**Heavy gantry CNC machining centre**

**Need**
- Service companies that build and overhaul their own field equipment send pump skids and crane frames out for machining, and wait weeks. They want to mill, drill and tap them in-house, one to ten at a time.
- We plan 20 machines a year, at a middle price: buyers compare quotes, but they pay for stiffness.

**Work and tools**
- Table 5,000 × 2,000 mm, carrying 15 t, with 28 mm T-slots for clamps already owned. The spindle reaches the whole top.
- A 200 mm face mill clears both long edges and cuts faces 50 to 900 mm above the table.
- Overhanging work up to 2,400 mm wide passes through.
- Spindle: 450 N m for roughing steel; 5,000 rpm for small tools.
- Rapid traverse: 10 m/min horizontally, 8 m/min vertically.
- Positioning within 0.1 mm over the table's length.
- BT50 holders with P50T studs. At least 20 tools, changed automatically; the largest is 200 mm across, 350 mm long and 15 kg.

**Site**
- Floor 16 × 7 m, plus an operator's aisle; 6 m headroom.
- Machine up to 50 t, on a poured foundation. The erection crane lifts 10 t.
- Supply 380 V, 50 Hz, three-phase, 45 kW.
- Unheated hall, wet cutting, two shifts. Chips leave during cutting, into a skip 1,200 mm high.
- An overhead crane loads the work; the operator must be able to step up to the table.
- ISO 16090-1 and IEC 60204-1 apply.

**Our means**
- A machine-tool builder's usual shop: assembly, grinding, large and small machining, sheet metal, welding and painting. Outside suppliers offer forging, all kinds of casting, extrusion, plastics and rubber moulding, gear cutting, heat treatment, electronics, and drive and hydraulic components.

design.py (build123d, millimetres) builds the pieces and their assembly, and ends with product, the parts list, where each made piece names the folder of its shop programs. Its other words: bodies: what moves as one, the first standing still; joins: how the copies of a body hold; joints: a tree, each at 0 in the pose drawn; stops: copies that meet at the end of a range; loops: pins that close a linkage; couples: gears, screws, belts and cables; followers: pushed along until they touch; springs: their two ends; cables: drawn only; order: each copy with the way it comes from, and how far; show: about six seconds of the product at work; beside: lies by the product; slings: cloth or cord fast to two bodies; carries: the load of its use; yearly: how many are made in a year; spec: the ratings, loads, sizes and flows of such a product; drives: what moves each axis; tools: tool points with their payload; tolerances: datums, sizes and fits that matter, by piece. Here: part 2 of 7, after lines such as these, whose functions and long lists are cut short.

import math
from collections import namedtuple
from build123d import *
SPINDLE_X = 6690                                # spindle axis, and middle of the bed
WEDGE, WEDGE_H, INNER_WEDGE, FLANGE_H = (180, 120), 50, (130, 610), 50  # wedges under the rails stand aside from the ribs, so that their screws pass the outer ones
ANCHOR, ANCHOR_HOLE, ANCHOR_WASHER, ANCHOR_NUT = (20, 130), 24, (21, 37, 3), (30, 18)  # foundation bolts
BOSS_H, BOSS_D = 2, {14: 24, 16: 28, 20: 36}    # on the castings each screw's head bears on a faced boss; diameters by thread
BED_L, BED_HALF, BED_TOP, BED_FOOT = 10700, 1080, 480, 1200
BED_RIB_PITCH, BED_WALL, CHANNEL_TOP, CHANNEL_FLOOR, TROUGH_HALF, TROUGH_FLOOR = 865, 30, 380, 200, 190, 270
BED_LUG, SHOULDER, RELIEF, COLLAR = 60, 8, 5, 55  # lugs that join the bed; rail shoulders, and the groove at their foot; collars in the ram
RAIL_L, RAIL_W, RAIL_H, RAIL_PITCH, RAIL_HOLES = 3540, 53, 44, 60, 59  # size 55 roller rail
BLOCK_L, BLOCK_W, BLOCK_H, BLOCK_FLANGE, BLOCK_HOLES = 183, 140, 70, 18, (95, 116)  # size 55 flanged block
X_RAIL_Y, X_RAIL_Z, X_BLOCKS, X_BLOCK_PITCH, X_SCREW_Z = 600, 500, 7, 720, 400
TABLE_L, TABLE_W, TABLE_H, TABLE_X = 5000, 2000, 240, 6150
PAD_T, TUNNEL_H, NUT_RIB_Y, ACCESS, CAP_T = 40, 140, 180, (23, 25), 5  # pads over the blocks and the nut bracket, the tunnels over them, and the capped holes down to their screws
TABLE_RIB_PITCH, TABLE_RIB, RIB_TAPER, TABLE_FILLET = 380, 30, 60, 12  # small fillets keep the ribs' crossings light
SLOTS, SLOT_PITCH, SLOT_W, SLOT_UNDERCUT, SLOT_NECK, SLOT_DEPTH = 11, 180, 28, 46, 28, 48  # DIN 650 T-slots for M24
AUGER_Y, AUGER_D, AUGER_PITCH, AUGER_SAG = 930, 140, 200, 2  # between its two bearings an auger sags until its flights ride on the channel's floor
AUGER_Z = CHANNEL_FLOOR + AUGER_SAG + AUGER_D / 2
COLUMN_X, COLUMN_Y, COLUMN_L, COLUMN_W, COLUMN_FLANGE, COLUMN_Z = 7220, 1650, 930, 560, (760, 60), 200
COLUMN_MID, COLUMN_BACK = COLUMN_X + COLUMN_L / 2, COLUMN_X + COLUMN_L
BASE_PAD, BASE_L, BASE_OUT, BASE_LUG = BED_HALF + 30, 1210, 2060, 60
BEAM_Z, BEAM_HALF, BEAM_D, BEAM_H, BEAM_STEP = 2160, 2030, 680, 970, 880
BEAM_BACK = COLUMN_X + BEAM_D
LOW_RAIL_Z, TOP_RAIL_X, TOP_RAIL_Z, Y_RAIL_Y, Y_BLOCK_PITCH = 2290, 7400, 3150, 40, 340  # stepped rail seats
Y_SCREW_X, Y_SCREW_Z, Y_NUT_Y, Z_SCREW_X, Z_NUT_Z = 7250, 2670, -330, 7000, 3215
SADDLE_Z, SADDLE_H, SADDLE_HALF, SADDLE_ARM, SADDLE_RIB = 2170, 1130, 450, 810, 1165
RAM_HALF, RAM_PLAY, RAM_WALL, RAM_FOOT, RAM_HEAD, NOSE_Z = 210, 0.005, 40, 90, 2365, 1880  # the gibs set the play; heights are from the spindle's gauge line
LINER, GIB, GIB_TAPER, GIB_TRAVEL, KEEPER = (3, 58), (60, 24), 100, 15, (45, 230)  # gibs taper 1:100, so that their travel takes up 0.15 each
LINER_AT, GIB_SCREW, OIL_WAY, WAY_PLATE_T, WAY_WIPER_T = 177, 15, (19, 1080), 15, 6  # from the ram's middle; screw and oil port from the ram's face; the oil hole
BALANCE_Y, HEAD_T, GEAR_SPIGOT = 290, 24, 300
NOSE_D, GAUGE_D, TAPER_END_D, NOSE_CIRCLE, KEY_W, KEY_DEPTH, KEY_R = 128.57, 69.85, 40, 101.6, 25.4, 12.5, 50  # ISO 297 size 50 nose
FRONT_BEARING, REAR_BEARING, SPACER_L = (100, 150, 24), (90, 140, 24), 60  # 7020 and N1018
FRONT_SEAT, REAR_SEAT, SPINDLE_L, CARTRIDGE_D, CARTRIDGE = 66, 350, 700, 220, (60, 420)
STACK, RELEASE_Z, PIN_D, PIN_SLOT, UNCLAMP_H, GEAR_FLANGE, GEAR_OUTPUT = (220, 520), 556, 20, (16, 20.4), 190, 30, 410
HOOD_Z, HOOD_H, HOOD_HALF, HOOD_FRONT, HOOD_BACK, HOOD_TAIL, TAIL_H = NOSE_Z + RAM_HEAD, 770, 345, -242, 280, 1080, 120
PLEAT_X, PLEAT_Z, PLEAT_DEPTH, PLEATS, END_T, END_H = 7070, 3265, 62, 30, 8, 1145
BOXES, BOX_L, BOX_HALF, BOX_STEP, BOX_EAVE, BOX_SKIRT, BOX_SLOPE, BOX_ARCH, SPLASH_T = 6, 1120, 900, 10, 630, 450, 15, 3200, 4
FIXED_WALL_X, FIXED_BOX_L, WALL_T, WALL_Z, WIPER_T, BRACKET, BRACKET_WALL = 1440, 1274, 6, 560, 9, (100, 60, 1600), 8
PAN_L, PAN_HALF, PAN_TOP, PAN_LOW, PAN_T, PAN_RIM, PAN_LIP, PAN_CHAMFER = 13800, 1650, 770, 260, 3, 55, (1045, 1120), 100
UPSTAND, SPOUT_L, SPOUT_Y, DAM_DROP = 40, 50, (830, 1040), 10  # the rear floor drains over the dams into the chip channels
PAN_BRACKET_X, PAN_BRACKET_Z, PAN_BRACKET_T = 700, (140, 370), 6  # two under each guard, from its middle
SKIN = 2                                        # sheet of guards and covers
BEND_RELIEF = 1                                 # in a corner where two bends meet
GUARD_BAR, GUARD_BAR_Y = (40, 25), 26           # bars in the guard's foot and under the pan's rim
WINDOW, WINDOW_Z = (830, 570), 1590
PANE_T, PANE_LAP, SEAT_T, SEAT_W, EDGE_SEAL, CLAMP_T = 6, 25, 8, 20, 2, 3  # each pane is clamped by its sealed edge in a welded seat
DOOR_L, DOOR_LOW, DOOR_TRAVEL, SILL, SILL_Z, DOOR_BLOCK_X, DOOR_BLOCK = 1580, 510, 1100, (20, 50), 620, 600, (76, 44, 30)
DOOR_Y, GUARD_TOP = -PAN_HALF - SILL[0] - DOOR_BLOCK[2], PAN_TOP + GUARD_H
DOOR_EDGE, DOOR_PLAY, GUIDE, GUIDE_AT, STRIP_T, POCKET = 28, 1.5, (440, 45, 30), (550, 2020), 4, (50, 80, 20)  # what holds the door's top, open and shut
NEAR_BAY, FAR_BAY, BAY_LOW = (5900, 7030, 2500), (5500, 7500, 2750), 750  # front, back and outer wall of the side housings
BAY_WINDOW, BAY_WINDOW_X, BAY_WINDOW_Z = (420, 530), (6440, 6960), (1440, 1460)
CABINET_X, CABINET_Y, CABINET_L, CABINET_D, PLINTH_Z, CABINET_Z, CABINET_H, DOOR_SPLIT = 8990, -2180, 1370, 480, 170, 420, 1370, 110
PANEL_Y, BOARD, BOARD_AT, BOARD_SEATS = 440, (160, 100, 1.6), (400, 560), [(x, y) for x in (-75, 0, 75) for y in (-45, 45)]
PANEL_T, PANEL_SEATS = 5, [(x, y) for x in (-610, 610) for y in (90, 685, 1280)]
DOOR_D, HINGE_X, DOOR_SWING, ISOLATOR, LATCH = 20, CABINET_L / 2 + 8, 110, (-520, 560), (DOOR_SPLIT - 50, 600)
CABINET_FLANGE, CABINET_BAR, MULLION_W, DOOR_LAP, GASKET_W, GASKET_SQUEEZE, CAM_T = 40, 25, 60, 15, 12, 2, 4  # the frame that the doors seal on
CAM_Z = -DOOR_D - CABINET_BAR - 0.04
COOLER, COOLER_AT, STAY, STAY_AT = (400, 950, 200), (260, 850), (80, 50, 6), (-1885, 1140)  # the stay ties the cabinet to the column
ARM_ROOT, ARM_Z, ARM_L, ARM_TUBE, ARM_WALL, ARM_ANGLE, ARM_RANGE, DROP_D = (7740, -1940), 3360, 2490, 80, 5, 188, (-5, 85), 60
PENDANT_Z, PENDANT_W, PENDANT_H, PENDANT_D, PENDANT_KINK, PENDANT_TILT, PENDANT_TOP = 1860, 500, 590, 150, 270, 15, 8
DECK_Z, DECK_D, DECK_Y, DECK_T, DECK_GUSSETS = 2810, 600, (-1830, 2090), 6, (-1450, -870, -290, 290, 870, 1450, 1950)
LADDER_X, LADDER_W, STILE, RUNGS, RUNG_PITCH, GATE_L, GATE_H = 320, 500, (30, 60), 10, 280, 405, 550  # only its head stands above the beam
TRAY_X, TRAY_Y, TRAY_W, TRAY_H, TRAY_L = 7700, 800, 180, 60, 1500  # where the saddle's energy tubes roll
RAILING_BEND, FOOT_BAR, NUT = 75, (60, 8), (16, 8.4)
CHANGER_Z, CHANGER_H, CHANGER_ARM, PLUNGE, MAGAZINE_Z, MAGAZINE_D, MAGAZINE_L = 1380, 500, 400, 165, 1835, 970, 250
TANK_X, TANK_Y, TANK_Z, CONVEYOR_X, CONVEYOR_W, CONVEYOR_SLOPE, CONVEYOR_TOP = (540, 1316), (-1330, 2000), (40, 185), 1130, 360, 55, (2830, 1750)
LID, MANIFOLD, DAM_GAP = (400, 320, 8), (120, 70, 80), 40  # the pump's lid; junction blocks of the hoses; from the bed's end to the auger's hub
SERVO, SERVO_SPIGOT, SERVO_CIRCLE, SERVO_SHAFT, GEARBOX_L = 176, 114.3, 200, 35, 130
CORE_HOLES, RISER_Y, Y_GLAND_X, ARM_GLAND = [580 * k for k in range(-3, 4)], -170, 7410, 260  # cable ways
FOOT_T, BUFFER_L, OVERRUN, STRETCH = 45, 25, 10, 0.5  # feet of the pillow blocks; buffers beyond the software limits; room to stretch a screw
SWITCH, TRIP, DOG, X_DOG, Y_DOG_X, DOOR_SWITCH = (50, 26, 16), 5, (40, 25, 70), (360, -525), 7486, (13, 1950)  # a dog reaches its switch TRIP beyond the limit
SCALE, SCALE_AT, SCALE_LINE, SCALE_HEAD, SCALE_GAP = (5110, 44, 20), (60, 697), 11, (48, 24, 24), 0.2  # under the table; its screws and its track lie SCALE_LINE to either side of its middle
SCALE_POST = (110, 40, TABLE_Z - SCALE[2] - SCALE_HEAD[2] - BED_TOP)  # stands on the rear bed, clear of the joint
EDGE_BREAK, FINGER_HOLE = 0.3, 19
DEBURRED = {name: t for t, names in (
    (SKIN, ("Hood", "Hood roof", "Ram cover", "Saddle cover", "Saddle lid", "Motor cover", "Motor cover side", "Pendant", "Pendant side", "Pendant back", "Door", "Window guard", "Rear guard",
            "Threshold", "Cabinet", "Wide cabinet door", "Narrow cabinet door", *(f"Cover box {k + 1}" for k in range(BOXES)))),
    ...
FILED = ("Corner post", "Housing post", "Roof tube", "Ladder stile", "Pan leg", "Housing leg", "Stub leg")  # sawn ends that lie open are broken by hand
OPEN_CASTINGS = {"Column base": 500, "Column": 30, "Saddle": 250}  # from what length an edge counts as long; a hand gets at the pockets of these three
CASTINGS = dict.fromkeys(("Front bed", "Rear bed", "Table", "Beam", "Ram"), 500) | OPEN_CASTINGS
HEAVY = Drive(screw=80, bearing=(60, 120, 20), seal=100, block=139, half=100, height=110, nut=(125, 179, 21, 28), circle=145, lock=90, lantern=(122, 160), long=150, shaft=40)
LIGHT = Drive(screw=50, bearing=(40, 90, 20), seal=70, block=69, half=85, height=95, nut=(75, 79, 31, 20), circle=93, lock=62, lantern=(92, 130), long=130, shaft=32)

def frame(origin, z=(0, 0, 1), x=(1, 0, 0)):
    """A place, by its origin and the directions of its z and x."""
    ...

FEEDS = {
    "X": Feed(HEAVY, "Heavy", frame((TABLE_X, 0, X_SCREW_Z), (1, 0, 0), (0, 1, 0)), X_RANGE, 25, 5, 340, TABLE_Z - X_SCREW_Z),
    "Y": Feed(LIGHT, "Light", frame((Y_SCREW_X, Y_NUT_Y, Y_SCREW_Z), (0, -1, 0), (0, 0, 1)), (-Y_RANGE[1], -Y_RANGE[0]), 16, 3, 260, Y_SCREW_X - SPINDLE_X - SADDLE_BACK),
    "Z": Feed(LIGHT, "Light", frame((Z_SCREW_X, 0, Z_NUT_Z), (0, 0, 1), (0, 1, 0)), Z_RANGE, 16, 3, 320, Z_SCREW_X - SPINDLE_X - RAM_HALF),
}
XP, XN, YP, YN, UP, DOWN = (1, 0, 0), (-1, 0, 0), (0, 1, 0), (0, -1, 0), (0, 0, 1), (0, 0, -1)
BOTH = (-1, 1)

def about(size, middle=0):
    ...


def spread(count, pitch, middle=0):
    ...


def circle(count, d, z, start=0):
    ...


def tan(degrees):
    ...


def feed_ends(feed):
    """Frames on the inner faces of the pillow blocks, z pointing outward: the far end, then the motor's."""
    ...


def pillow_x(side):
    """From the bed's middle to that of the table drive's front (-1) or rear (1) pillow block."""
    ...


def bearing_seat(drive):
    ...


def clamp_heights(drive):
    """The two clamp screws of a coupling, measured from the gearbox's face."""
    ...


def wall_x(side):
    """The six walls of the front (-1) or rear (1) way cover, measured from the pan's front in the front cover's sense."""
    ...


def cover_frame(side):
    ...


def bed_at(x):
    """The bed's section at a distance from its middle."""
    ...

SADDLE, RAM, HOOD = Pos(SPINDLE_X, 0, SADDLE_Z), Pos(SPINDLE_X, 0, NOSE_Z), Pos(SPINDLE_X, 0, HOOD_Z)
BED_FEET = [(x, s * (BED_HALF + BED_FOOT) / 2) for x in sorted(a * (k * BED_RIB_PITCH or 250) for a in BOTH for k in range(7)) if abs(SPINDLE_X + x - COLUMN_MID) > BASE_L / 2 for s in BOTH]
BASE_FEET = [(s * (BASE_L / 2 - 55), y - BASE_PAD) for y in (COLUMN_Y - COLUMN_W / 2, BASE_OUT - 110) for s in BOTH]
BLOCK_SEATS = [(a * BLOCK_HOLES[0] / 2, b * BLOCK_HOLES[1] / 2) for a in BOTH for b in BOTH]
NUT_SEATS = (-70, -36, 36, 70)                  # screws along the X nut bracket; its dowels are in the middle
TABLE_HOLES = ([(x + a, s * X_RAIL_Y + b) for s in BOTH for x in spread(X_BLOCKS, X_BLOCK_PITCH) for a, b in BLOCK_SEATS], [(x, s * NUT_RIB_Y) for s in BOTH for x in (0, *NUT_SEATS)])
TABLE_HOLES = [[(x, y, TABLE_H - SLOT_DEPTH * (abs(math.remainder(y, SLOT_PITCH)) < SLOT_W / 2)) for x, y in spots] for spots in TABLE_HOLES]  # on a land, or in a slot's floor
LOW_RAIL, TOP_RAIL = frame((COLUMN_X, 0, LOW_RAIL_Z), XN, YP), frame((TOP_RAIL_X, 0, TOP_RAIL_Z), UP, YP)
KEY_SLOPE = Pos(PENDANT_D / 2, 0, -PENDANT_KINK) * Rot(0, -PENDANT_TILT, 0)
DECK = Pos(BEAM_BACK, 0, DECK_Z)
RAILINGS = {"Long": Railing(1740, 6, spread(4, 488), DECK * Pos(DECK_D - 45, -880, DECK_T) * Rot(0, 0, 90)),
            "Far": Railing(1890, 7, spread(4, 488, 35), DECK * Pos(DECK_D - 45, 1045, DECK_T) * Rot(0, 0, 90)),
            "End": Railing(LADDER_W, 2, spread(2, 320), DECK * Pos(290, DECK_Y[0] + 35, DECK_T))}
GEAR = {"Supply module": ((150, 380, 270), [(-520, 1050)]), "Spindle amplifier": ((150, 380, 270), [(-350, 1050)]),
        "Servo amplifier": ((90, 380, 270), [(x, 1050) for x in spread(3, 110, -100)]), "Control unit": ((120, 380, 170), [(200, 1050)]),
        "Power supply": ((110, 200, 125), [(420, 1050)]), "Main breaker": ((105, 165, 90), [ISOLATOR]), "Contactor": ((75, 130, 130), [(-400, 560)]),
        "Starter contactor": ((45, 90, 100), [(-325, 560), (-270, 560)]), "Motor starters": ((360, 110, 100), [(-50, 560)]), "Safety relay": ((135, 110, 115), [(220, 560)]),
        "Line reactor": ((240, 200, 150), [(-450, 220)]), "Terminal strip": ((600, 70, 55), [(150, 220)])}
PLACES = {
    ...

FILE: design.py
    "Stop station": [frame((7750, COLUMN_Y + COLUMN_W / 2, 1650), YP), frame((CONVEYOR_X + CONVEYOR_W / 2 - 2, CONVEYOR_TOP[0] + 190, CONVEYOR_TOP[1] - 100), XP, YP), Pos(BEAM_BACK - 70, -600, BEAM_Z + BEAM_STEP)],  # by magazine, conveyor and walkway
}
for k in range(BOXES):
    for piece in ("Cover box", "Cover wall") + ("Wiper",) * (k > 0):
        PLACES[f"{piece} {k + 1}"] = [cover_frame(side) * Pos(wall_x(side)[k], 0, WALL_Z) for side in BOTH]
PLACES["Pivot screw"] = [post * Rot(180, 0, 0) for post in PLACES["Scissor post"]]
PLACES["End foot bar"].append(DECK * Pos(LADDER_X, DECK_Y[1] - FOOT_BAR[0] / 2, DECK_T))  # the ladder's head is bolted on by a second one
PLACES["Nut"] = [bar * Pos(x, 0, -DECK_T - NUT[1]) for kind, r in RAILINGS.items() for bar in PLACES[f"{kind} foot bar"] for x in r.seats]
PLACES |= {f"{host} pane {piece}": PLACES[f"{host} pane"] for host in ("Guard", "Housing") for piece in ("seal", "seat", "frame")}
for ring in ("inner", "outer"):
    PLACES[f"Front bearing {ring}"] = [RAM * Pos(0, 0, FRONT_SEAT + k * FRONT_BEARING[2] + SPACER_L * (k > 1)) for k in range(4)]
    PLACES[f"Rear bearing {ring}"] = [RAM * Pos(0, 0, REAR_SEAT + k * REAR_BEARING[2]) for k in range(2)]
for piece in ("Spindle gearbox", "Spindle gearbox input", "Spindle gearbox output"):
    PLACES[piece] = [HOOD * Pos(0, 0, HEAD_T)]
PLACES["Spindle motor"] = PLACES["Spindle rotor"] = [HOOD * Pos(0, 0, HEAD_T + GEAR_FLANGE)]
for axis, feed in FEEDS.items():
    d, (far_end, motor_end) = feed.drive, feed_ends(feed)
    gearbox = motor_end * Pos(0, 0, d.block + d.long)
    PLACES |= {f"{axis} {piece}": [feed.at] for piece in ("screw", "nut", "nut bracket")}
    PLACES |= {f"{axis} {piece}": [gearbox * Pos(0, 0, GEARBOX_L)] for piece in ("motor", "rotor")}
    for piece, places in {
        "pillow block": [far_end, motor_end], "seal": [far_end, motor_end], "buffer": [far_end, motor_end],
        "bearing inner": (bearings := [end * Pos(0, 0, bearing_seat(d) + k * d.bearing[2]) for end in (far_end, motor_end) for k in range(2)]), "bearing outer": bearings,
        "lock nut": [end * Pos(0, 0, d.block - 6) for end in (far_end, motor_end)], "bearing cap": [far_end * Pos(0, 0, d.block)],
        "lantern": [motor_end * Pos(0, 0, d.block)], "coupling": [gearbox], "gearbox": [gearbox], "gearbox input": [gearbox], "gearbox output": [gearbox],
    }.items():
        PLACES.setdefault(f"{feed.size} {piece}", []).extend(places)

# ---------------------------------------------------------------- screws
# Seats and way (out of the head) are in the frame of the piece that is screwed on; "into" is tapped, one name for each copy if they differ.
# Where the grip is another piece, or several, "layers" lists them from the head down; a gap has no name. An adjusting screw has "spare" thread.
# Dowels go the same way, into reamed holes.
Fixing = namedtuple("Fixing", "on screw grip way seats into sunk layers spare", defaults=[0, (), 0])
LIP_Y, LIP_Z = BED_HALF - BED_WALL / 2 - PAN_HALF, CHANNEL_TOP + PAN_T
BRACKET_SEATS = [BRACKET[2] / 2 - x for x in (60, 340)]
END_SEATS = [(100, 40), (340, 40), (BEAM_D - 17, 300), (BEAM_D - 17, 700), (240, BEAM_H - 17)]


def pinned(thick):
    """Across a foot that takes thrust: two screws, or four on the table's drive, and a dowel between them."""
    return ("cap M16x70", about(thick - 29) + about(thick - 87) * (thick > 100)), ("dowel 12x70", [0])


def round_pane(size, across):
    """Screws round a window's frame: so many along its top and its foot, and two between them on each side."""
    wide, high = (v + 2 * (PANE_LAP + EDGE_SEAL) + SEAT_W for v in size)
    spots = [(x, s * high / 2) for s in BOTH for x in spread(across, wide / (across - 1))] + [(s * wide / 2, z) for s in BOTH for z in about(high // 3)]
    return [(x, SEAT_T + CLAMP_T, z) for x, z in spots]


FIXINGS = [
    Fixing("Front bed", "cap M20x90", BED_LUG, XN, [(-BED_LUG, s * y, z) for s in BOTH for y, z in ((700, 400), (780, 320), *(((BED_HALF + BED_FOOT) / 2, z) for z in spread(3, 80, 240)))], "Rear bed"),
    Fixing("Front bed", "dowel 20x90", BED_LUG, XN, [(-BED_LUG, s * 780, 400) for s in BOTH], "Rear bed"),
    Fixing("Column base", "cap M20x90", BASE_LUG, YP, [(x, BASE_LUG, 245) for x in spread(6, 170)], "Bed"),
    Fixing("Column base", "dowel 20x90", BASE_LUG, YP, [(x, BASE_LUG, 245) for x in spread(2, 680)], "Bed"),
    Fixing("Column", "cap M20x90", COLUMN_FLANGE[1], UP, [(x, s * 335, COLUMN_FLANGE[1]) for x in spread(4, 270) for s in BOTH], "Column base"),
    Fixing("Column", "cap M20x90", COLUMN_FLANGE[1], DOWN, [(x, s * 335, BEAM_Z - COLUMN_Z - COLUMN_FLANGE[1]) for x in spread(4, 170, -115) for s in BOTH], "Beam"),
    Fixing("Column", "dowel 20x90", COLUMN_FLANGE[1], UP, [(-s * 270, s * 335, COLUMN_FLANGE[1]) for s in BOTH], "Column base"),
    Fixing("Column", "dowel 20x90", COLUMN_FLANGE[1], DOWN, [(-115 - s * 170, s * 335, BEAM_Z - COLUMN_Z - COLUMN_FLANGE[1]) for s in BOTH], "Beam"),
    Fixing("Rail", "cap M14x50", RAIL_H - 20, UP, [(x, 0, RAIL_H - 20) for x in spread(RAIL_HOLES, RAIL_PITCH)], ["Bed"] * 6 + ["Beam"] * 2, 20),
    Fixing("Table", "cap M14x55", PAD_T, UP, [(x, y, PAD_T) for x, y, _ in TABLE_HOLES[0]], "X block"),
    *(Fixing("Table", what, PAD_T, UP, [(x, s * NUT_RIB_Y, PAD_T) for s in BOTH for x in row], "X nut bracket") for what, row in (("cap M16x70", NUT_SEATS), ("dowel 12x70", [0]))),
    *(Fixing("Saddle", what, grip, Plane(rail).z_dir, [(SADDLE.inverse() * rail * Pos(y + a, b, BLOCK_H + grip)).position for a, b in BLOCK_SEATS], "Y block")
      for rail, what, grips in ((LOW_RAIL, "cap M14x55", (PAD_T + BOSS_H, PAD_T, PAD_T + BOSS_H)), (TOP_RAIL, "cap M14x65", [50 + BOSS_H] * 3)) for y, grip in zip(spread(3, Y_BLOCK_PITCH), grips)),
    Fixing("Keeper", "cap M16x70", KEEPER[0], XN, [(-KEEPER[0] / 2, 70, z) for z in spread(8, 150)], "Saddle"),
    *(fixing for way, z in ((UP, SADDLE_H + WAY_PLATE_T), (DOWN, -WAY_PLATE_T)) for fixing in (  # a screw at each end draws a gib along, and the two lock each other
        Fixing("Saddle", "cap M8x30", WAY_PLATE_T, way, [(x, s * y, z) for s in BOTH for x, y in ((-190, 274), (190, 274), (RAM_HALF + GIB_SCREW, LINER_AT))], "Saddle", layers=(("Way plate", WAY_PLATE_T),)),
        Fixing("Gib", "cap M8x55", WAY_PLATE_T + GIB_TRAVEL, way, [(0, GIB_SCREW, z)], "Gib", layers=(("Way plate", WAY_PLATE_T), ("", GIB_TRAVEL)), spare=GIB_TRAVEL))),
    Fixing("Way wiper", "button M5x12", WAY_WIPER_T, UP, [(s * x, y, WAY_WIPER_T) for s in BOTH for x, y in ((100, 20), (246, -20))], "Way plate"),
    Fixing("Oil distributor", "cap M5x30", 20, UP, [(s * 38, 0, 20) for s in BOTH], "Saddle"),
    Fixing("Junction box", "cap M5x30", 20, UP, [(s * 52, 0, 20) for s in BOTH], "Head plate"),
    *(Fixing("Ram", what, grip, XN, [(RAM_HALF - grip, a * 52, Z_NUT_Z - NOSE_Z + z) for a in BOTH for z in row], "Z nut bracket") for (what, row), grip in zip(pinned(LIGHT.nut[1]), (RAM_WALL + BOSS_H, RAM_WALL))),
    Fixing("Coolant bar", "cap M8x30", 16, DOWN, [(0, s * 40, -16) for s in BOTH], "Ram", 12),
    Fixing("Manifold", "cap M8x30", 16, UP, [(s * 45, 0, 16) for s in BOTH], ["Column", "Saddle", "Head plate"], MANIFOLD[2] - 16),
    Fixing("Ram cover", "button M6x12", SKIN, XN, [(-SKIN, s * 125, z) for s in BOTH for z in spread(5, 540, (RAM_HEAD - RAM_FOOT) / 2)], "Ram"),
    Fixing("Balance cylinder", "cap M10x40", 22, UP, [(s * 92, 0, 22) for s in BOTH], "Saddle"),
    Fixing("Head plate", "cap M16x60", HEAD_T, UP, [(a * x, b * y, HEAD_T) for x, y in ((190, 130), (130, 190)) for a in BOTH for b in BOTH], "Ram"),
    Fixing("Head plate", "dowel 12x70", HEAD_T, UP, [(s * 190, -s * 80, HEAD_T) for s in BOTH], "Ram"),
    Fixing("Head plate", "cap M12x50", HEAD_T, UP, [(0, s * BALANCE_Y, HEAD_T) for s in BOTH], "Balance plunger"),
    Fixing("Nose cap", "cap M8x40, thread lock", 24, DOWN, circle(8, 176, CARTRIDGE[0] - 24, 22.5), "Cartridge"),
    Fixing("Cartridge", "cap M12x50", RAM_FOOT - CARTRIDGE[0], DOWN, circle(8, 250, CARTRIDGE[0]), "Ram"),
    Fixing("Drive key", "cap M8x30, thread lock", 16, DOWN, [(0, 0, KEY_DEPTH - 16)], "Spindle shaft", 9),
    Fixing("Unclamp cylinder", "cap M8x30", 16, UP, circle(4, 180, 16, 45), "Cartridge", UNCLAMP_H - 16),
    Fixing("Encoder head", "cap M5x30", 22, UP, [(s * 14, 0, 22) for s in BOTH], "Unclamp cylinder"),
    Fixing("Spindle gearbox", "cap M12x50", GEAR_FLANGE, UP, circle(4, 345, GEAR_FLANGE), "Head plate"),
    Fixing("Spindle motor", "cap M12x40", 20, UP, circle(4, 350, 20, 45), "Spindle gearbox"),
    *(Fixing("Hood", "button M8x16", SKIN, (0, s, 0), [(x, s * HOOD_HALF, HEAD_T / 2) for x in spread(3, 160)], "Head plate") for s in BOTH),
    *(Fixing("Saddle cover", "button M8x16", SKIN, (0, s, 0), [(290, s * (SADDLE_HALF + SKIN), z) for z in spread(4, 310, 520)], "Saddle") for s in BOTH),
    *(Fixing("Bellows", "button M6x12", 4, (0, -s, 0), [(x, s * ((BEAM_HALF - SADDLE_HALF) / 2 - 4), z) for x, z in ((-15, -1000), (-15, -520), (-15, -40), (350, 15))], into)
      for s, into in ((-1, ["Near end plate", "Saddle"]), (1, ["Saddle", "Far end plate"]))),
    Fixing("Near end plate", "cap M8x25", END_T, YN, [(x, -END_T, z) for x, z in END_SEATS], "Beam"),
    Fixing("Far end plate", "cap M8x25", END_T, YP, [(x, END_T, z) for x, z in END_SEATS], "Beam"),
    Fixing("Motor cover", "button M6x8", SKIN, YN, [(a * 100, -SKIN, b * 175) for a in BOTH for b in BOTH], "Near end plate"),
    Fixing("Cable bracket", "cap M8x20", 8, UP, [(x, 0, 8) for x in (-300, -240)], "Saddle"),
    Fixing("Cable tray", "button M8x16", PAN_T, UP, [(0, y, PAN_T) for y in spread(3, 660)], "Beam"),
    Fixing("Auger", "cap M12x35, thread lock", 11, YP, [(0, 26, -DAM_GAP - 30)], "Auger motor shaft"),
    Fixing("Overtravel switch", "cap M5x20", 10, UP, [(s * 18, 0, 10) for s in BOTH], ["Bed"] * 2 + ["Beam"] * 2 + ["Saddle"] * 2, SWITCH[2] - 10),
    Fixing("Limit dog", "button M6x12", PAN_T, DOWN, [(x, 0, -PAN_T) for x in (-38, -58)], ["Table", "Saddle"]),
    Fixing("Table scale", "cap M5x30", 14, DOWN, [(x, -SCALE_LINE, -14) for x in spread(13, 400, -SCALE_AT[0])], "Table", SCALE[2] - 14),
    Fixing("Scale post", "cap M8x30", 16, UP, [(s * 43, 0, 16) for s in BOTH], "Bed", SCALE_POST[2] - 16),
    Fixing("Scale head", "cap M5x30", 18, UP, [(s * 16, 0, 18) for s in BOTH], "Scale post", SCALE_HEAD[2] - 18),
    Fixing("Near housing", "button M5x16", PAN_T, XN, [(0, NEAR_BAY[2] + DOOR_Y + DOOR_SWITCH[0] + s * 12, DOOR_SWITCH[1] - z) for s in BOTH for z in (35, 150)], "Door switch"),
    Fixing("Near housing", "button M6x20", PAN_T, XP, [(PAN_T, NEAR_BAY[2] + DOOR_Y + DOOR_SWITCH[0] + s * 29, GUIDE_AT[1]) for s in BOTH], "Door pocket"),
    Fixing("Door", "button M5x8", SKIN, XN, [(DOOR_L / 2 - SKIN, DOOR_SWITCH[0], DOOR_SWITCH[1] - DOOR_LOW + s * 18) for s in BOTH], "Door actuator"),
    *(Fixing("Cover box 1", "button M8x16", SKIN, (0, s, 0), [(x - FIXED_BOX_L, s * (BOX_HALF - (BOXES - 1) * BOX_STEP), BED_TOP + BRACKET[1] / 2 - WALL_Z) for x in (50, 150)], "Cover bracket") for s in BOTH),
    Fixing(f"Cover wall {BOXES}", "cap M8x20", WALL_T, XN, [(-WALL_T, s * 950, z) for s in BOTH for z in (60, 160)], "Table"),
    *(Fixing(f"Cover wall {k + 1}", "button M6x16", WALL_T, XP, [(0, s * X_RAIL_Y, 16) for s in BOTH], "Cover shoe") for k in range(BOXES - 1)),
    Fixing("Cover bracket", "cap M12x30", BRACKET_WALL, UP, [(x, 0, BRACKET_WALL - BRACKET[1] / 2) for x in BRACKET_SEATS], "Bed"),
    Fixing("Auger tail bearing", "cap M8x30", 10, XN, [(-10, BED_HALF - BED_WALL / 2 - AUGER_Y, s * 25) for s in BOTH], "Bed"),
    Fixing("Auger motor", "cap M10x30", 12, UP, [(s * 87, y, 12) for s in BOTH for y in (-150, 60)], "Bed"),
    Fixing("Chute", "button M8x16", PAN_T, XN, [(-PAN_T, s * 110, -35) for s in BOTH], "Bed"),
    Fixing("Coolant pump", "cap M8x20", 12, UP, circle(4, 190, 12, 45), "Tank lid"),
    Fixing("Pan bracket", "cap M10x25", PAN_BRACKET_T, YP, [(45, PAN_BRACKET_T, z - s * 35) for s, z in zip(BOTH, PAN_BRACKET_Z)], "Bed"),
    *(Fixing(side, "button M8x16", PAN_T, UP, [(x, way * LIP_Y, LIP_Z) for x in xs], "Bed") for side, way, xs in (
        ("Pan left side", 1, (700, 1050)), ("Pan right side", -1, (700, 1050)), ("Pan middle side", 1, spread(4, 760)),
        ("Pan rear side", 1, spread(3, 640)), ("Column apron", 1, spread(2, 700)))),
    *(Fixing(guard, "cap M10x45", GUARD_BAR[1] + SKIN + PAN_T, UP, [(x, GUARD_BAR_Y, SKIN + GUARD_BAR[1]) for x in spread(4, 420)], "Rim bar", layers=(("Guard foot", GUARD_BAR[1]), (guard, SKIN), (pan, PAN_T)))
      for guard, pan in (("Window guard", "Pan middle side"), ("Rear guard", "Pan rear side"))),
    Fixing("Door rail", "cap M5x20", 9, UP, [(x, 0, 9) for x in spread(10, 240)], "Door sill", 9),
    *(Fixing(f"{host} pane frame", "button M6x10", CLAMP_T, YP, round_pane(size, across), f"{host} pane seat") for host, size, across in (("Guard", WINDOW, 5), ("Housing", BAY_WINDOW, 3))),
    Fixing("Door", "button M5x8", SKIN, YN, [(s * DOOR_BLOCK_X + a * 18, -SKIN, SILL_Z - DOOR_LOW + b * 16) for s in BOTH for a in BOTH for b in BOTH], "Door block"),
    Fixing("Door", "button M8x16", SKIN, YP, [(DOOR_L / 2 - 170, 0, 1010 + s * 250) for s in BOTH], "Door handle"),
    Fixing("Near housing", "button M8x16", PAN_T, YN, [(COLUMN_X + 60 - NEAR_BAY[0], NEAR_BAY[2] - COLUMN_Y - COLUMN_W / 2 - PAN_T, z) for z in spread(4, 380, 1400)], "Column"),
    Fixing("Far housing", "button M8x16", PAN_T, YP, [(FAR_BAY[1] + 60 - FAR_BAY[0], COLUMN_Y + COLUMN_W / 2 + PAN_T - FAR_BAY[2], z) for z in spread(4, 380, 1400)], "Column"),
    Fixing("Walkway", "cap M12x25", DECK_T, XP, [(DECK_T, y, 75) for y in spread(4, 490)], "Beam"),
    *(Fixing(f"{kind} foot bar", "cap M10x25", FOOT_BAR[1] + DECK_T, UP, [(x, 0, FOOT_BAR[1]) for x in r.seats], "Nut", layers=((f"{kind} foot bar", FOOT_BAR[1]), ("Walkway", DECK_T))) for kind, r in RAILINGS.items()),
    Fixing("Mount plate", "cap M16x45", 20, XN, [(-20, a * 125, b * 125) for a in BOTH for b in BOTH], ["Tool changer", "Column"]),
    Fixing("Magazine", "cap M12x40", 20, YN, [(a * 110, MAGAZINE_Z - CHANGER_Z - CHANGER_H - 20, b * 40 - 180) for a in BOTH for b in BOTH], "Tool changer"),
    Fixing("Pendant back", "button M5x12", 2 * SKIN, XN, [(-SKIN, y, z) for y in spread(2, 400) for z in (-18, 18 - PENDANT_H)], "Pendant strip", layers=(("Pendant back", SKIN), ("Pendant", SKIN))),
    Fixing("Conveyor motor", "cap M8x20", 8, UP, [(a * 70 + 60, b * 75, 8) for a in BOTH for b in BOTH], "Chip conveyor"),
    *(Fixing(name, "pan M5x8", 3, UP, [(0, s * (size[1] / 2 + 10), 3) for s in BOTH], "Mounting plate") for name, (size, _) in GEAR.items()),
    Fixing("Relay board", "pan M3x6", BOARD[2], UP, [(*seat, BOARD[2]) for seat in BOARD_SEATS], "Board spacer"),
    Fixing("Mounting plate", "cap M8x20", PANEL_T, UP, [(*seat, 0) for seat in PANEL_SEATS], "Plate post"),
    Fixing("Cabinet", "button M8x16", SKIN, XN, [(CABINET_L / 2 - SKIN, y, z) for y in about(COOLER[0] - 60, COOLER_AT[0]) for z in about(COOLER[1] - 90, COOLER_AT[1])], "Cabinet cooler"),
    Fixing("Cabinet", "button M6x8", SKIN, XP, [(SKIN - CABINET_L / 2, y, STAY_AT[1] + 33 - CABINET_Z) for y in about(40, STAY_AT[0] - CABINET_Y)], "Cabinet stay"),
    Fixing("Cabinet stay", "cap M8x20", STAY[2], XP, [(STAY[2], y, 33) for y in about(40)], "Column"),
    Fixing("Earth lug", "button M8x16", 2, UP, [(0, 0, 2)], "Column"),
    Fixing("Stop station", "cap M5x16", 5, UP, [(s * 43, 0, 5) for s in BOTH], ["Column", "Chip conveyor", "Beam"]),
    *(Fixing(plate, "button M8x40", PAN_T + CABINET_BAR, (0, 0, s), [(DOOR_SPLIT, CABINET_BAR / 2, s * PAN_T)], "Mullion", layers=((plate, PAN_T), ("Cabinet rail", CABINET_BAR)))
      for s, plate in zip(BOTH, ("Cabinet floor", "Cabinet roof"))),
    Fixing("Latch cam", "button M5x12", CAM_T, DOWN, [(0, 0, CAM_Z - CAM_T)], "Latch handle"),
    Fixing("Wide cabinet door", "button M5x12", SKIN, YP, [(x, SKIN - DOOR_D, ISOLATOR[1]) for x in about(64, ISOLATOR[0])], "Isolator handle"),
    Fixing("Wide cabinet door", "button M5x12", SKIN, YP, [(LATCH[0], SKIN - DOOR_D, z) for z in about(100, LATCH[1])], "Cabinet latch"),
    *(Fixing(unit, "cap M8x20", 5, UP, [(s * 80, 120, 5) for s in BOTH], "Column") for unit in ("Lubricator", "Air unit")),
    Fixing("Arm swivel", "cap M12x40", 18, UP, [(a * 68, b * 68, 18) for a in BOTH for b in BOTH], "Beam"),
    Fixing("Arm socket", "cap M5x16", 8, YN, [(x, -ARM_TUBE / 2 - 8, 0) for x in (100, 160)], "Pendant arm"),
    *(Fixing("Pendant", "pan M5x8", SKIN, way, seats, into) for way, seats, into in (
        (XN, [(PENDANT_D / 2 - SKIN, a * 180, b * 90 - 135) for a in BOTH for b in BOTH], "Screen"),
        (-Plane(KEY_SLOPE).x_dir, [(KEY_SLOPE * Pos(-SKIN, a * 195, b * 100 - 160)).position for a in BOTH for b in BOTH], "Keyboard"))),
]
for size, d, seats in (("Heavy", HEAVY, ["Bed"] * 2), ("Light", LIGHT, ["Beam"] * 2 + ["Saddle"] * 2)):
    FIXINGS += [
        *(Fixing(f"{size} pillow block", what, FOOT_T, YP, [(a * (d.half + 22), FOOT_T - d.height, d.block / 2 + z) for a in BOTH for z in row], seats) for what, row in pinned(d.block)),
        *(Fixing(f"{size} {piece}", "cap M8x30", 14, UP, circle(6, 2 * d.half - 20, 14), f"{size} pillow block") for piece in ("bearing cap", "lantern")),
        Fixing(f"{size} coupling", "cap M8x30", 17, YP, [(d.shaft / 2 + 14, 16, z) for z in clamp_heights(d)], f"{size} coupling", 40),
        Fixing(f"{size} gearbox", "cap M8x30", 14, UP, circle(4, sum(d.lantern) / 2, 14, 45), f"{size} lantern", GEARBOX_L - 14),
    ]
for axis, feed in FEEDS.items():
    d = feed.drive
    FIXINGS += [Fixing(f"{axis} nut", "cap M10x30", 9, UP, circle(6, d.circle, d.nut[1] / 2 + 9), f"{axis} nut bracket", d.nut[3] - 9),
                Fixing(f"{axis} motor", "cap M12x40", 18, UP, circle(4, SERVO_CIRCLE, 18, 45), f"{feed.size} gearbox")]
FIXINGS += [Fixing("Y nut bracket", what, FOOT_T, YN, [(a * (LIGHT.half + 12), FEEDS["Y"].reach - FOOT_T, z) for a in BOTH for z in row], "Saddle") for what, row in pinned(LIGHT.nut[1])]

# Metric screws: pitch, clearance hole, and the diameter of an ISO 4762 head. M18 is the fine thread of ISO 9974 ports.
METRIC = {3: (0.5, 3.2, 5.5), 5: (0.8, 5.8, 8.5), 6: (1, 7, 10), 8: (1.25, 9, 13), 10: (1.5, 11, 16), 12: (1.75, 13.5, 18), 14: (2, 16, 21), 16: (2, 17.5, 24), 18: (1.5, 20, 27), 20: (2.5, 22, 30)}
Screw = namedtuple("Screw", "name on place into grip sunk layers spare")
Bore = namedtuple("Bore", "at way d depth tapped through reamed pointed", defaults=[False] * 4)
SCREWS = [Screw(fixing.screw.capitalize().replace(" m", " screw M") + ", thread lock" * fixing.screw.startswith("button"), f"{fixing.on}-{k + 1}", place * Location(Plane(seat, z_dir=fixing.way)), into,
                fixing.grip, fixing.sunk, fixing.layers or ((fixing.on, fixing.grip),), fixing.spare)
          for fixing in FIXINGS for k, place in enumerate(PLACES[fixing.on]) for seat in fixing.seats
          for into in [fixing.into if isinstance(fixing.into, str) else fixing.into[k]]]
SCREWS = [screw._replace(into=bed_at(screw.place.position.X - SPINDLE_X)) if screw.into == "Bed" else screw for screw in SCREWS]


def screw_size(name):
    return tuple(int(n) for n in name.partition(",")[0].split()[-1].lstrip("M").split("x"))


SCREW_COPIES = []
for screw in SCREWS:
    PLACES.setdefault(screw.name, []).append(screw.place * Pos(0, 0, -screw_size(screw.name)[1] * screw.name.startswith("Dowel")))
    SCREW_COPIES.append(f"{screw.name}-{len(PLACES[screw.name])}")


def copy_at(screw, piece):
    """The number, from 0, of the copy of a piece that a screw passes or goes into."""
    places = PLACES[piece]
    return min(range(len(places)), key=lambda k: (places[k].position - screw.place.position).length)

def bores_for_screws(piece):
    """Clearance holes, counterbores, threads and dowel holes of a piece, in its own frame."""
    bores = {}
    for screw in SCREWS:
        (d, length), (on, _, number), dowel, above = screw_size(screw.name), screw.on.rpartition("-"), screw.name.startswith("Dowel"), 0
        for owner, thick in (*screw.layers, (screw.into, 0)):
            if owner == piece:
                seat = Plane(PLACES[piece][int(number) - 1 if thick and owner == on else copy_at(screw, owner)].inverse() * screw.place)
                at, way = seat.origin - seat.z_dir * above, -seat.z_dir
                if dowel:
                    found = [Bore(at, way, d, thick or length - above + 4, through=bool(thick), reamed=True)]
                elif thick:
                    found = [Bore(at, way, METRIC[d][1], thick)] + [Bore(at - way * screw.sunk, way, METRIC[d][2] + 2, screw.sunk)] * bool(screw.sunk)
                else:
                    found = [Bore(at, way, d, math.ceil(length - above + screw.spare + 2 * METRIC[d][0]), True)]
                for bore in found:
                    middle = bore.at + bore.way * bore.depth / 2
                    bores.setdefault((*(round(v, 1) + 0 for v in middle), bore.d), bore)
            above += thick
    return list(bores.values())


# ---------------------------------------------------------------- features
CUT = Mode.SUBTRACT
ACROSS = {"x": (Plane.YZ, 1, XP), "y": (Plane.XZ, -1, YP), "z": (Plane.XY, 1, UP)}  # sketches lie in (y, z), (x, z) and (x, y)
Drilling = namedtuple("Drilling", "blank bores")
DRILLING = {}                                   # each piece before it is drilled, and its holes


def outline(points, plane=Plane.XY):
    """A sketch through points; a third number rounds that corner."""
    with BuildSketch(plane) as sketch:
        Polygon(*(p[:2] for p in points), align=None)
        for u, v, r in (p for p in points if len(p) > 2 and p[2]):
            fillet(sketch.vertices().sort_by_distance((u, v, 0))[0], r)
    return sketch.sketch


def prism(axis, points, *spans, mode=Mode.ADD):
    """Extrudes an outline along an axis, over one span or several."""
    plane, sense, way = ACROSS[axis]
    section = outline(points, plane)
    for start, end in map(sorted, spans):
        extrude(section.moved(Location(Vector(way) * start)), end - start, dir=way, mode=mode)


def rectangle(u, v, r=0):
    (u0, u1), (v0, v1) = sorted(u), sorted(v)
    return [(u0, v0, r), (u1, v0, r), (u1, v1, r), (u0, v1, r)]


def block(x, y, z, r=0, mode=Mode.ADD):
    prism("z", rectangle(x, y, r), z, mode=mode)


def rod(axis, d, span, *spots, mode=Mode.ADD):
    """Cylinders along an axis, on it or at the spots given."""
    plane, sense, way = ACROSS[axis]
    with BuildSketch(plane.offset(sense * min(span))) as sketch:
        with Locations(*(spot[:2] for spot in spots or [(0, 0)])):
            Circle(d / 2)
    extrude(sketch.sketch, abs(span[1] - span[0]), dir=way, mode=mode)


def turned(points, mode=Mode.ADD):
    """Revolves (diameter, z) points about z."""
    revolve(outline([(p[0] / 2, *p[1:]) for p in points], Plane.XZ), Axis.Z, mode=mode)


def ring(bore, d, z, edge=0.0, mode=Mode.ADD):
    """A ring about z, with its edges broken."""
    low, high = z
    corners = [(bore + 2 * edge, low), (d - 2 * edge, low), (d, low + edge), (d, high - edge), (d - 2 * edge, high), (bore + 2 * edge, high), (bore, high - edge), (bore, low + edge)]
    turned(corners if edge else corners[::2], mode)


def mirrored(points):
    """An outline that is symmetric about u = 0, from its positive half."""
    return points + [(-p[0], *p[1:]) for p in reversed(points) if p[0]]


def inset(line, t):
    """An open line, moved t to its left."""
    ways = [(Vector(b[:2]) - Vector(a[:2])).normalized() for a, b in zip(line, line[1:])]
    lefts = [Vector(-w.Y, w.X) for w in ways]
    moves = [(a + b) / (1 + a.dot(b)) for a, b in zip(lefts[:1] + lefts, lefts + lefts[-1:])]
    return [(p[0] + t * m.X, p[1] + t * m.Y) for p, m in zip(line, moves)]


def folded(axis, line, t, span, mode=Mode.ADD):
    """Sheet that lies to the left of a line; the inside bend radius is t unless a corner names another."""
    face, back = [line[0]], inset(line, t)
    for k, (a, b, c) in enumerate(zip(line, line[1:], line[2:]), 1):
        left, r = (b[0] - a[0]) * (c[1] - b[1]) > (b[1] - a[1]) * (c[0] - b[0]), b[2] if len(b) > 2 else t
        face.append((*b[:2], r + t * left))
        back[k] = (*back[k], r + t * (not left))
    prism(axis, face + [line[-1]] + back[::-1], span, mode=mode)


def tray(x, z, y, deep, t, left=None, right=None):
    """An upright sheet with its face at y and four flanges toward +y; a side flange may have a line of its own."""
    flat = lambda span: (span[0] + 2 * t + BEND_RELIEF, span[1] - 2 * t - BEND_RELIEF)
    folded("z", [*(left or [(x[0], y + deep)]), (x[0], y), (x[1], y), *(right or [(x[1], y + deep)])], t, flat(z))
    folded("x", [(y + deep, z[1]), (y, z[1]), (y, z[0]), (y + deep, z[0])], t, flat(x))


def box_tube(axis, w, h, wall, span):
    prism(axis, rectangle(about(w), about(h), 2 * wall), span)
    prism(axis, rectangle(about(w - 2 * wall), about(h - 2 * wall), wall), span, mode=CUT)


def stop_slot(r, angles, wide, z):
    """An arc about z, in which a stop pin runs."""
    with BuildSketch(Plane.XY.offset(z[0])) as slot:
        SlotArc(Edge.make_circle(r, start_angle=angles[0], end_angle=angles[1]), wide)
    extrude(slot.sketch, z[1] - z[0], mode=CUT)


def drill_size(bore):
    return round(bore.d - (METRIC[bore.d][0] if bore.tapped else 0.2 * bore.reamed), 2)


def drill_depth(bore):
    """A thread is drilled two pitches deeper than it is tapped."""
    return bore.depth + (2 * METRIC[bore.d][0] if bore.tapped else 0)


def is_blind(bore):
    """Whether a hole ends in the drill's point."""
    return (bore.tapped or bore.pointed) and not bore.through


def break_edges(part, t=0):
    """Chamfers the cut edges of a bar, or of a sheet t thick: its outline, its windows, and the holes that a finger goes into."""
    faces_at = {}
    for face in part.faces():
        for edge in face.edges():
            faces_at.setdefault(edge, []).append(face.normal_at(edge @ 0.5))
    square = [edge for edge, normals in faces_at.items() if abs(normals[0].dot(normals[-1])) < 0.1 and abs(edge.length - t) > 0.01]
    chamfer([edge for edge in square if not edge.is_closed or 2 * edge.radius > FINGER_HOLE], EDGE_BREAK)


def fettle(part, long, rims):
    """A casting's long square edges, and those round its outermost faces, are broken by hand once it is machined; rims: those of its pockets too"""
    box, faces_at, found = part.part.bounding_box(), {}, []
    at_reliefs = {vertex for edge in part.edges().filter_by(GeomType.CIRCLE) if math.isclose(2 * edge.radius, RELIEF) for vertex in edge.vertices()}
    for face in part.faces() if rims else part.faces().filter_by(GeomType.PLANE):
        for edge in face.edges() if rims else face.outer_wire().edges().filter_by(lambda edge: edge.length > 50):
            faces_at.setdefault(edge, []).append(face)
    for edge, faces in faces_at.items():
        middle = edge @ 0.5
        if (edge.length > long or min(*(middle - box.min), *(box.max - middle)) < 0.01) and at_reliefs.isdisjoint(edge.vertices()):
            one, other = faces[0].normal_at(middle), faces[-1].normal_at(middle)
            if abs(one.dot(other)) < 0.1 and faces[0].is_inside(middle - other * EDGE_BREAK, 0.01):
                found.append(edge)
    chamfer(found, EDGE_BREAK)


def drilled(part, piece, *more):
    """Deburrs a piece, and drills the holes for its screws, and any more; threads stand at their major diameter."""
    bores = bores_for_screws(piece) + [Bore(Vector(b.at), Vector(b.way), *b[2:]) for b in more]
    blank = part.part
    for k, bore in enumerate(bores):  # a thread that would leave only a skin is tapped right through
        beyond = math.ceil(drill_depth(bore) + bore.d / 4 + 1)
        if bore.tapped and not blank.is_inside(bore.at + bore.way * beyond):
            bores[k] = bore._replace(depth=next(n for n in range(2, beyond + 1) if not blank.is_inside(bore.at + bore.way * (n + 0.1))), through=True)
    DRILLING[piece] = Drilling(blank, bores)
    if piece in DEBURRED:
        break_edges(part, DEBURRED[piece])
    if piece in FILED:
        break_edges(part)
    if piece in CASTINGS:
        fettle(part, CASTINGS[piece], piece in OPEN_CASTINGS)
    tools = {}
    for bore in bores:
        if bore[2:] not in tools:
            section = [(0, 0), (bore.d / 2, 0), (bore.d / 2, bore.depth)]
            if blind := is_blind(bore):
                core = drill_size(bore) / 2
                section += [(core, bore.depth), (core, drill_depth(bore)), (0, drill_depth(bore) + core / tan(59))]
            tools[bore[2:]] = revolve(outline([*dict.fromkeys(section)] + [(0, bore.depth)] * (not blind), Plane.XZ), Axis.Z, mode=Mode.PRIVATE)
    if bores:
        add([tools[b[2:]].moved(Location(Plane(b.at, z_dir=b.way))) for b in bores], mode=CUT)
    return part.part


def oil_way(way, top):
    """A port in the top of a gib or of the saddle, and the holes from it to the groove of a liner"""
    port, mouth = (way * Pos(OIL_WAY[0], GIB_SCREW, top)).position, (way * Pos(OIL_WAY[0], LINER[0], OIL_WAY[1])).position
    return Bore(port, DOWN, 5, 7, True), Bore(port, DOWN, 4.2, top - OIL_WAY[1] + 3, pointed=True), Bore(mouth, Plane(way).y_dir, 3, GIB_SCREW - LINER[0], pointed=True)


# ---------------------------------------------------------------- castings
# They are moulded in core assemblies, so their walls stand without draft. Their seats are cast with stock, planer-milled and ground.
def on_bosses(piece):
    """The fixings whose heads bear on a casting itself."""
    return [fixing for fixing in FIXINGS if fixing.on == piece and fixing.screw.startswith("cap") and not fixing.layers]


def screw_bosses(piece):
    for fixing in on_bosses(piece):
        with Locations(*(Location(Plane(seat, z_dir=fixing.way)) for seat in fixing.seats)):
            Cylinder(BOSS_D[screw_size(fixing.screw)[0]] / 2, 2 * BOSS_H, align=(Align.CENTER, Align.CENTER, Align.MAX))


def make_bed(piece, side):
    """Front (-1) or rear (1) section of the ribbed bed: a trough for the screw, two rail seats and a chip channel on each side"""
    end, wall, lugs = side * BED_L / 2, BED_WALL, (0, BED_LUG if side > 0 else BOSS_H - BED_LUG)
    whole, ribs = (0, end), [wall / 2, *(k * BED_RIB_PITCH for k in range(1, 6)), BED_L / 2 - wall / 2]
    cells = [(side * (a + wall / 2), side * (b - wall / 2)) for a, b in zip(ribs, ribs[1:])]
    bases = about(BASE_L + 20, COLUMN_MID - SPINDLE_X)
    with BuildPart() as part:
        prism("x", mirrored([(BED_HALF, WEDGE_H), (BED_HALF, CHANNEL_TOP), (BED_HALF - wall, CHANNEL_TOP), (BED_HALF - wall, CHANNEL_FLOOR, 40), (840, CHANNEL_FLOOR, 60),
                             (640, 380, 30), (640, BED_TOP - 35, 15), (820, BED_TOP - 35), (820, BED_TOP), (TROUGH_HALF, BED_TOP), (TROUGH_HALF, TROUGH_FLOOR, 15)]), whole)
        prism("x", rectangle(about(2 * TROUGH_HALF), (0, TROUGH_FLOOR - wall), 15), *cells, mode=CUT)
        for s in BOTH:
            prism("x", rectangle((s * (TROUGH_HALF + wall), s * (X_RAIL_Y - 10)), (0, BED_TOP - 35), 15), *cells, mode=CUT)
            prism("x", [(s * 630, 0), (s * (BED_HALF - wall), 0), (s * (BED_HALF - wall), CHANNEL_FLOOR - wall, 15), (s * 830, CHANNEL_FLOOR - wall, 60), (s * 630, 350, 8)], *cells, mode=CUT)
            prism("x", rectangle((s * BED_HALF, s * BED_FOOT), (WEDGE_H, WEDGE_H + 50)), *([whole] if side < 0 else [(0, bases[0]), (bases[1], end)]))
            block(lugs, (s * BED_HALF, s * BED_FOOT), (WEDGE_H, CHANNEL_TOP - 10))
            prism("x", [(s * 635, BED_TOP - 20), (s * 635, 370), (s * 820, 205), (s * 820, BED_TOP - 20)], lugs)
            if side > 0:  # a dam shuts each channel's rear end, and carries the auger's motor
                prism("y", [(end - wall, CHANNEL_FLOOR - 10), (end, CHANNEL_FLOOR - 10), (end, CHANNEL_TOP - DAM_DROP), (end - wall, CHANNEL_TOP - 2 * DAM_DROP)], (s * 640, s * BED_HALF))
                rod("x", 40, (end - wall, end), (s * AUGER_Y, AUGER_Z), mode=CUT)
                block(about(1030, COLUMN_MID - SPINDLE_X), (s * BED_HALF, s * BASE_PAD), (WEDGE_H, CHANNEL_TOP - 10))
            shoulder = s * (X_RAIL_Y + RAIL_W / 2)
            prism("x", [(s * 560, BED_TOP), (s * 660, BED_TOP), (s * 660, X_RAIL_Z + SHOULDER), (shoulder, X_RAIL_Z + SHOULDER), (shoulder, X_RAIL_Z), (s * 560, X_RAIL_Z)], whole)
            rod("x", RELIEF, whole, (shoulder, X_RAIL_Z), mode=CUT)
        block(about(HEAVY.block + 50, pillow_x(side)), about(320), (TROUGH_FLOOR, X_SCREW_Z - HEAVY.height))
        screw_bosses(piece)
        return drilled(part, piece, *(Bore((x, y, WEDGE_H + FLANGE_H), DOWN, ANCHOR_HOLE, FLANGE_H) for x, y in BED_FEET if x * side > 0))


def t_slot(y):
    half = [(SLOT_UNDERCUT / 2, SLOT_DEPTH), (SLOT_UNDERCUT / 2, SLOT_NECK), (SLOT_W / 2, SLOT_NECK), (SLOT_W / 2, 0)]
    return [(y + u, TABLE_H - deep) for u, deep in mirrored(half)]


def make_table():
    top, outermost = TABLE_H, X_BLOCK_PITCH * (X_BLOCKS - 1) / 2
    with BuildPart() as part:
        block(about(TABLE_L), about(TABLE_W), (0, top))
        with BuildSketch() as pockets:  # between the ribs of the underside; two ribs are thicker over the nut bracket
            for y, wide, at_nut in ((0, 320, (0, 300)), (350, 320, (360, 300)), (840, 260, (840, 260))):
                for s in BOTH if y else [1]:
                    with Locations(*((x, s * y) for x in spread(13, TABLE_RIB_PITCH) if x)):
                        RectangleRounded(TABLE_RIB_PITCH - TABLE_RIB, wide, TABLE_FILLET)
                    with Locations((0, s * at_nut[0])):
                        RectangleRounded(TABLE_RIB_PITCH - TABLE_RIB, at_nut[1], TABLE_FILLET)
            for pitch, count, long in ((X_BLOCK_PITCH, X_BLOCKS - 1, 520), (X_BLOCK_PITCH, X_BLOCKS, 56), (2 * outermost + 400, 2, 200)):
                with GridLocations(pitch, 2 * X_RAIL_Y, count, 2):
                    RectangleRounded(long, 120, TABLE_FILLET)
        extrude(pockets.sketch, top - 78, mode=CUT)
        for x in spread(X_BLOCKS, X_BLOCK_PITCH):  # tunnels for the heads of the screws
            prism("y", rectangle(about(136, x), (PAD_T - BOSS_H, TUNNEL_H), 8), *(about(240, s * X_RAIL_Y) for s in BOTH), mode=CUT)
        prism("y", rectangle(about(190), (PAD_T - BOSS_H, TUNNEL_H), 8), about(2 * NUT_RIB_Y + 100), mode=CUT)
        datum = -X_RAIL_Y - BLOCK_W / 2  # the near row of blocks is pressed against this shoulder, and the far row follows its rail
        block(about(TABLE_L), (datum - 20, datum), (-SHOULDER, 0))
        rod("x", RELIEF, about(TABLE_L), (datum, 0), mode=CUT)
        for y in spread(SLOTS - 1, SLOT_PITCH):  # hollows under the lands keep the wall even
            prism("x", [(y - 52, top - 80), (y + 52, top - 80), (y + 30, top - 50), (y - 30, top - 50)], about(TABLE_L - 100), mode=CUT)
        edge, land = TABLE_W / 2 - TABLE_RIB, SLOTS * SLOT_PITCH / 2
        for s in BOTH:  # and so under the lands along both edges; the ribs taper out there, and leave no heavy knot in the skirt
            prism("x", [(s * (land - 52), top - 80), (s * (land - 52 - RIB_TAPER), 0), (s * edge, 0), (s * edge, top - 40), (s * (land - 38), top - 40)], about(TABLE_L - 120), mode=CUT)
        for y in spread(SLOTS, SLOT_PITCH):
            prism("x", t_slot(y), about(TABLE_L), mode=CUT)
        screw_bosses("Table")
        return drilled(part, "Table", *(Bore(at, DOWN, d, at[2] - TUNNEL_H, through=True, reamed=True) for d, spots in zip(ACCESS, TABLE_HOLES) for at in spots))


def make_column_base():
    wide, high, wall = BASE_OUT - BASE_PAD, COLUMN_Z - WEDGE_H, BASE_LUG - BOSS_H
    with BuildPart() as part:
        prism("x", [(0, 0), (wide, 0), (wide, high), (wall, high, 15), (wall, CHANNEL_TOP - 10 - WEDGE_H), (0, CHANNEL_TOP - 10 - WEDGE_H)], about(1030))
        for _, y in BASE_FEET[::2]:
            block(about(BASE_L), about(220, y), (0, FLANGE_H), 20)
        with BuildSketch() as pockets:
            with Locations((0, wide / 2 + 10)), GridLocations(330, 300, 3, 3):
                RectangleRounded(300, 270, 30)
        extrude(pockets.sketch, high - 42, mode=CUT)
        screw_bosses("Column base")
        return drilled(part, "Column base", *(Bore((x, y, FLANGE_H), DOWN, ANCHOR_HOLE, FLANGE_H) for x, y in BASE_FEET))


def make_column():
    high, half, (wide, flange), wall = BEAM_Z - COLUMN_Z, COLUMN_L / 2, COLUMN_FLANGE, 35
    knee, neck = 1300, 260
    with BuildPart() as part:
        prism("y", [(-half, 0), (half, 0), (half, knee), (neck, high - flange), (neck, high), (-half, high)], about(COLUMN_W))
        block((-half, half), about(wide), (0, flange - BOSS_H))
        block((-half, neck), about(wide), (high - flange + BOSS_H, high))
        inside = about(COLUMN_W - 2 * wall)  # three cells, with a core hole through the webs between them
        for z in ((flange, 660), (690, knee - 30)):
            prism("y", rectangle((wall - half, half - wall), z, 30), inside, mode=CUT)
        prism("y", [(wall - half, knee, 30), (half - wall - 2, knee, 30), (neck - wall - 10, high - wall, 12), (wall - half, high - wall, 12)], inside, mode=CUT)
        rod("z", 320, (0, high), (-100, 0), mode=CUT)
        screw_bosses("Column")
        return drilled(part, "Column")


def make_beam():
    """Box beam with stepped rail seats and a recess for the screw"""
    whole, low, top, seat = about(2 * BEAM_HALF), LOW_RAIL_Z - BEAM_Z, TOP_RAIL_X - COLUMN_X, Y_SCREW_X + LIGHT.height - COLUMN_X
    webs = [-BEAM_HALF - 15, *spread(6, 580), BEAM_HALF + 15]
    with BuildPart() as part:
        prism("y", [(15, 15), (BEAM_D, 15), (BEAM_D, BEAM_STEP), (340, BEAM_STEP, 15), (340, BEAM_H), (80, BEAM_H), (80, 730), (seat + 10, 700, 15), (seat + 10, 320, 15), (15, 290)], whole)
        prism("y", [(55, 65, 20), (BEAM_D - 35, 65, 20), (BEAM_D - 35, BEAM_STEP - 35, 20), (305, BEAM_STEP - 35, 20), (305, BEAM_H - 35, 20), (120, BEAM_H - 35, 20), (120, 755, 20),
                    (seat + 50, 725, 20), (seat + 50, 290, 20), (55, 260, 20)], *((a + 15, b - 15) for a, b in zip(webs, webs[1:])), mode=CUT)
        rod("y", 320, whole, (410, 450), mode=CUT)
        rod("x", 200, (BEAM_D - 40, BEAM_D), *((y, 400) for y in CORE_HOLES), mode=CUT)
        block(about(190, TRAY_X - COLUMN_X), about(160, RISER_Y), (BEAM_STEP - 40, BEAM_STEP), 40, CUT)
        rod("z", 40, (BEAM_STEP - 40, BEAM_STEP), (ARM_ROOT[0] - COLUMN_X, ARM_ROOT[1]), mode=CUT)
        for s in BOTH:
            block((15, BEAM_D), about(COLUMN_FLANGE[0], s * COLUMN_Y), (0, 15))
        prism("y", [(15, low - 60), (15, low + 60), (0, low + 60), (0, low - RAIL_W / 2), (-SHOULDER, low - RAIL_W / 2), (-SHOULDER, low - 60)], whole)
        rail = TOP_RAIL_Z - BEAM_Z
        prism("y", [(top - 40, BEAM_H), (top + 60, BEAM_H), (top + 60, rail + SHOULDER), (top + RAIL_W / 2, rail + SHOULDER), (top + RAIL_W / 2, rail), (top - 40, rail)], whole)
        rod("y", RELIEF, whole, (0, low - RAIL_W / 2), (top + RAIL_W / 2, rail), mode=CUT)
        for end in feed_ends(FEEDS["Y"]):
            block((seat, seat + 10), about(100, (end * Pos(0, 0, LIGHT.block / 2)).position.Y), about(270, Y_SCREW_Z - BEAM_Z))
        return drilled(part, "Beam")
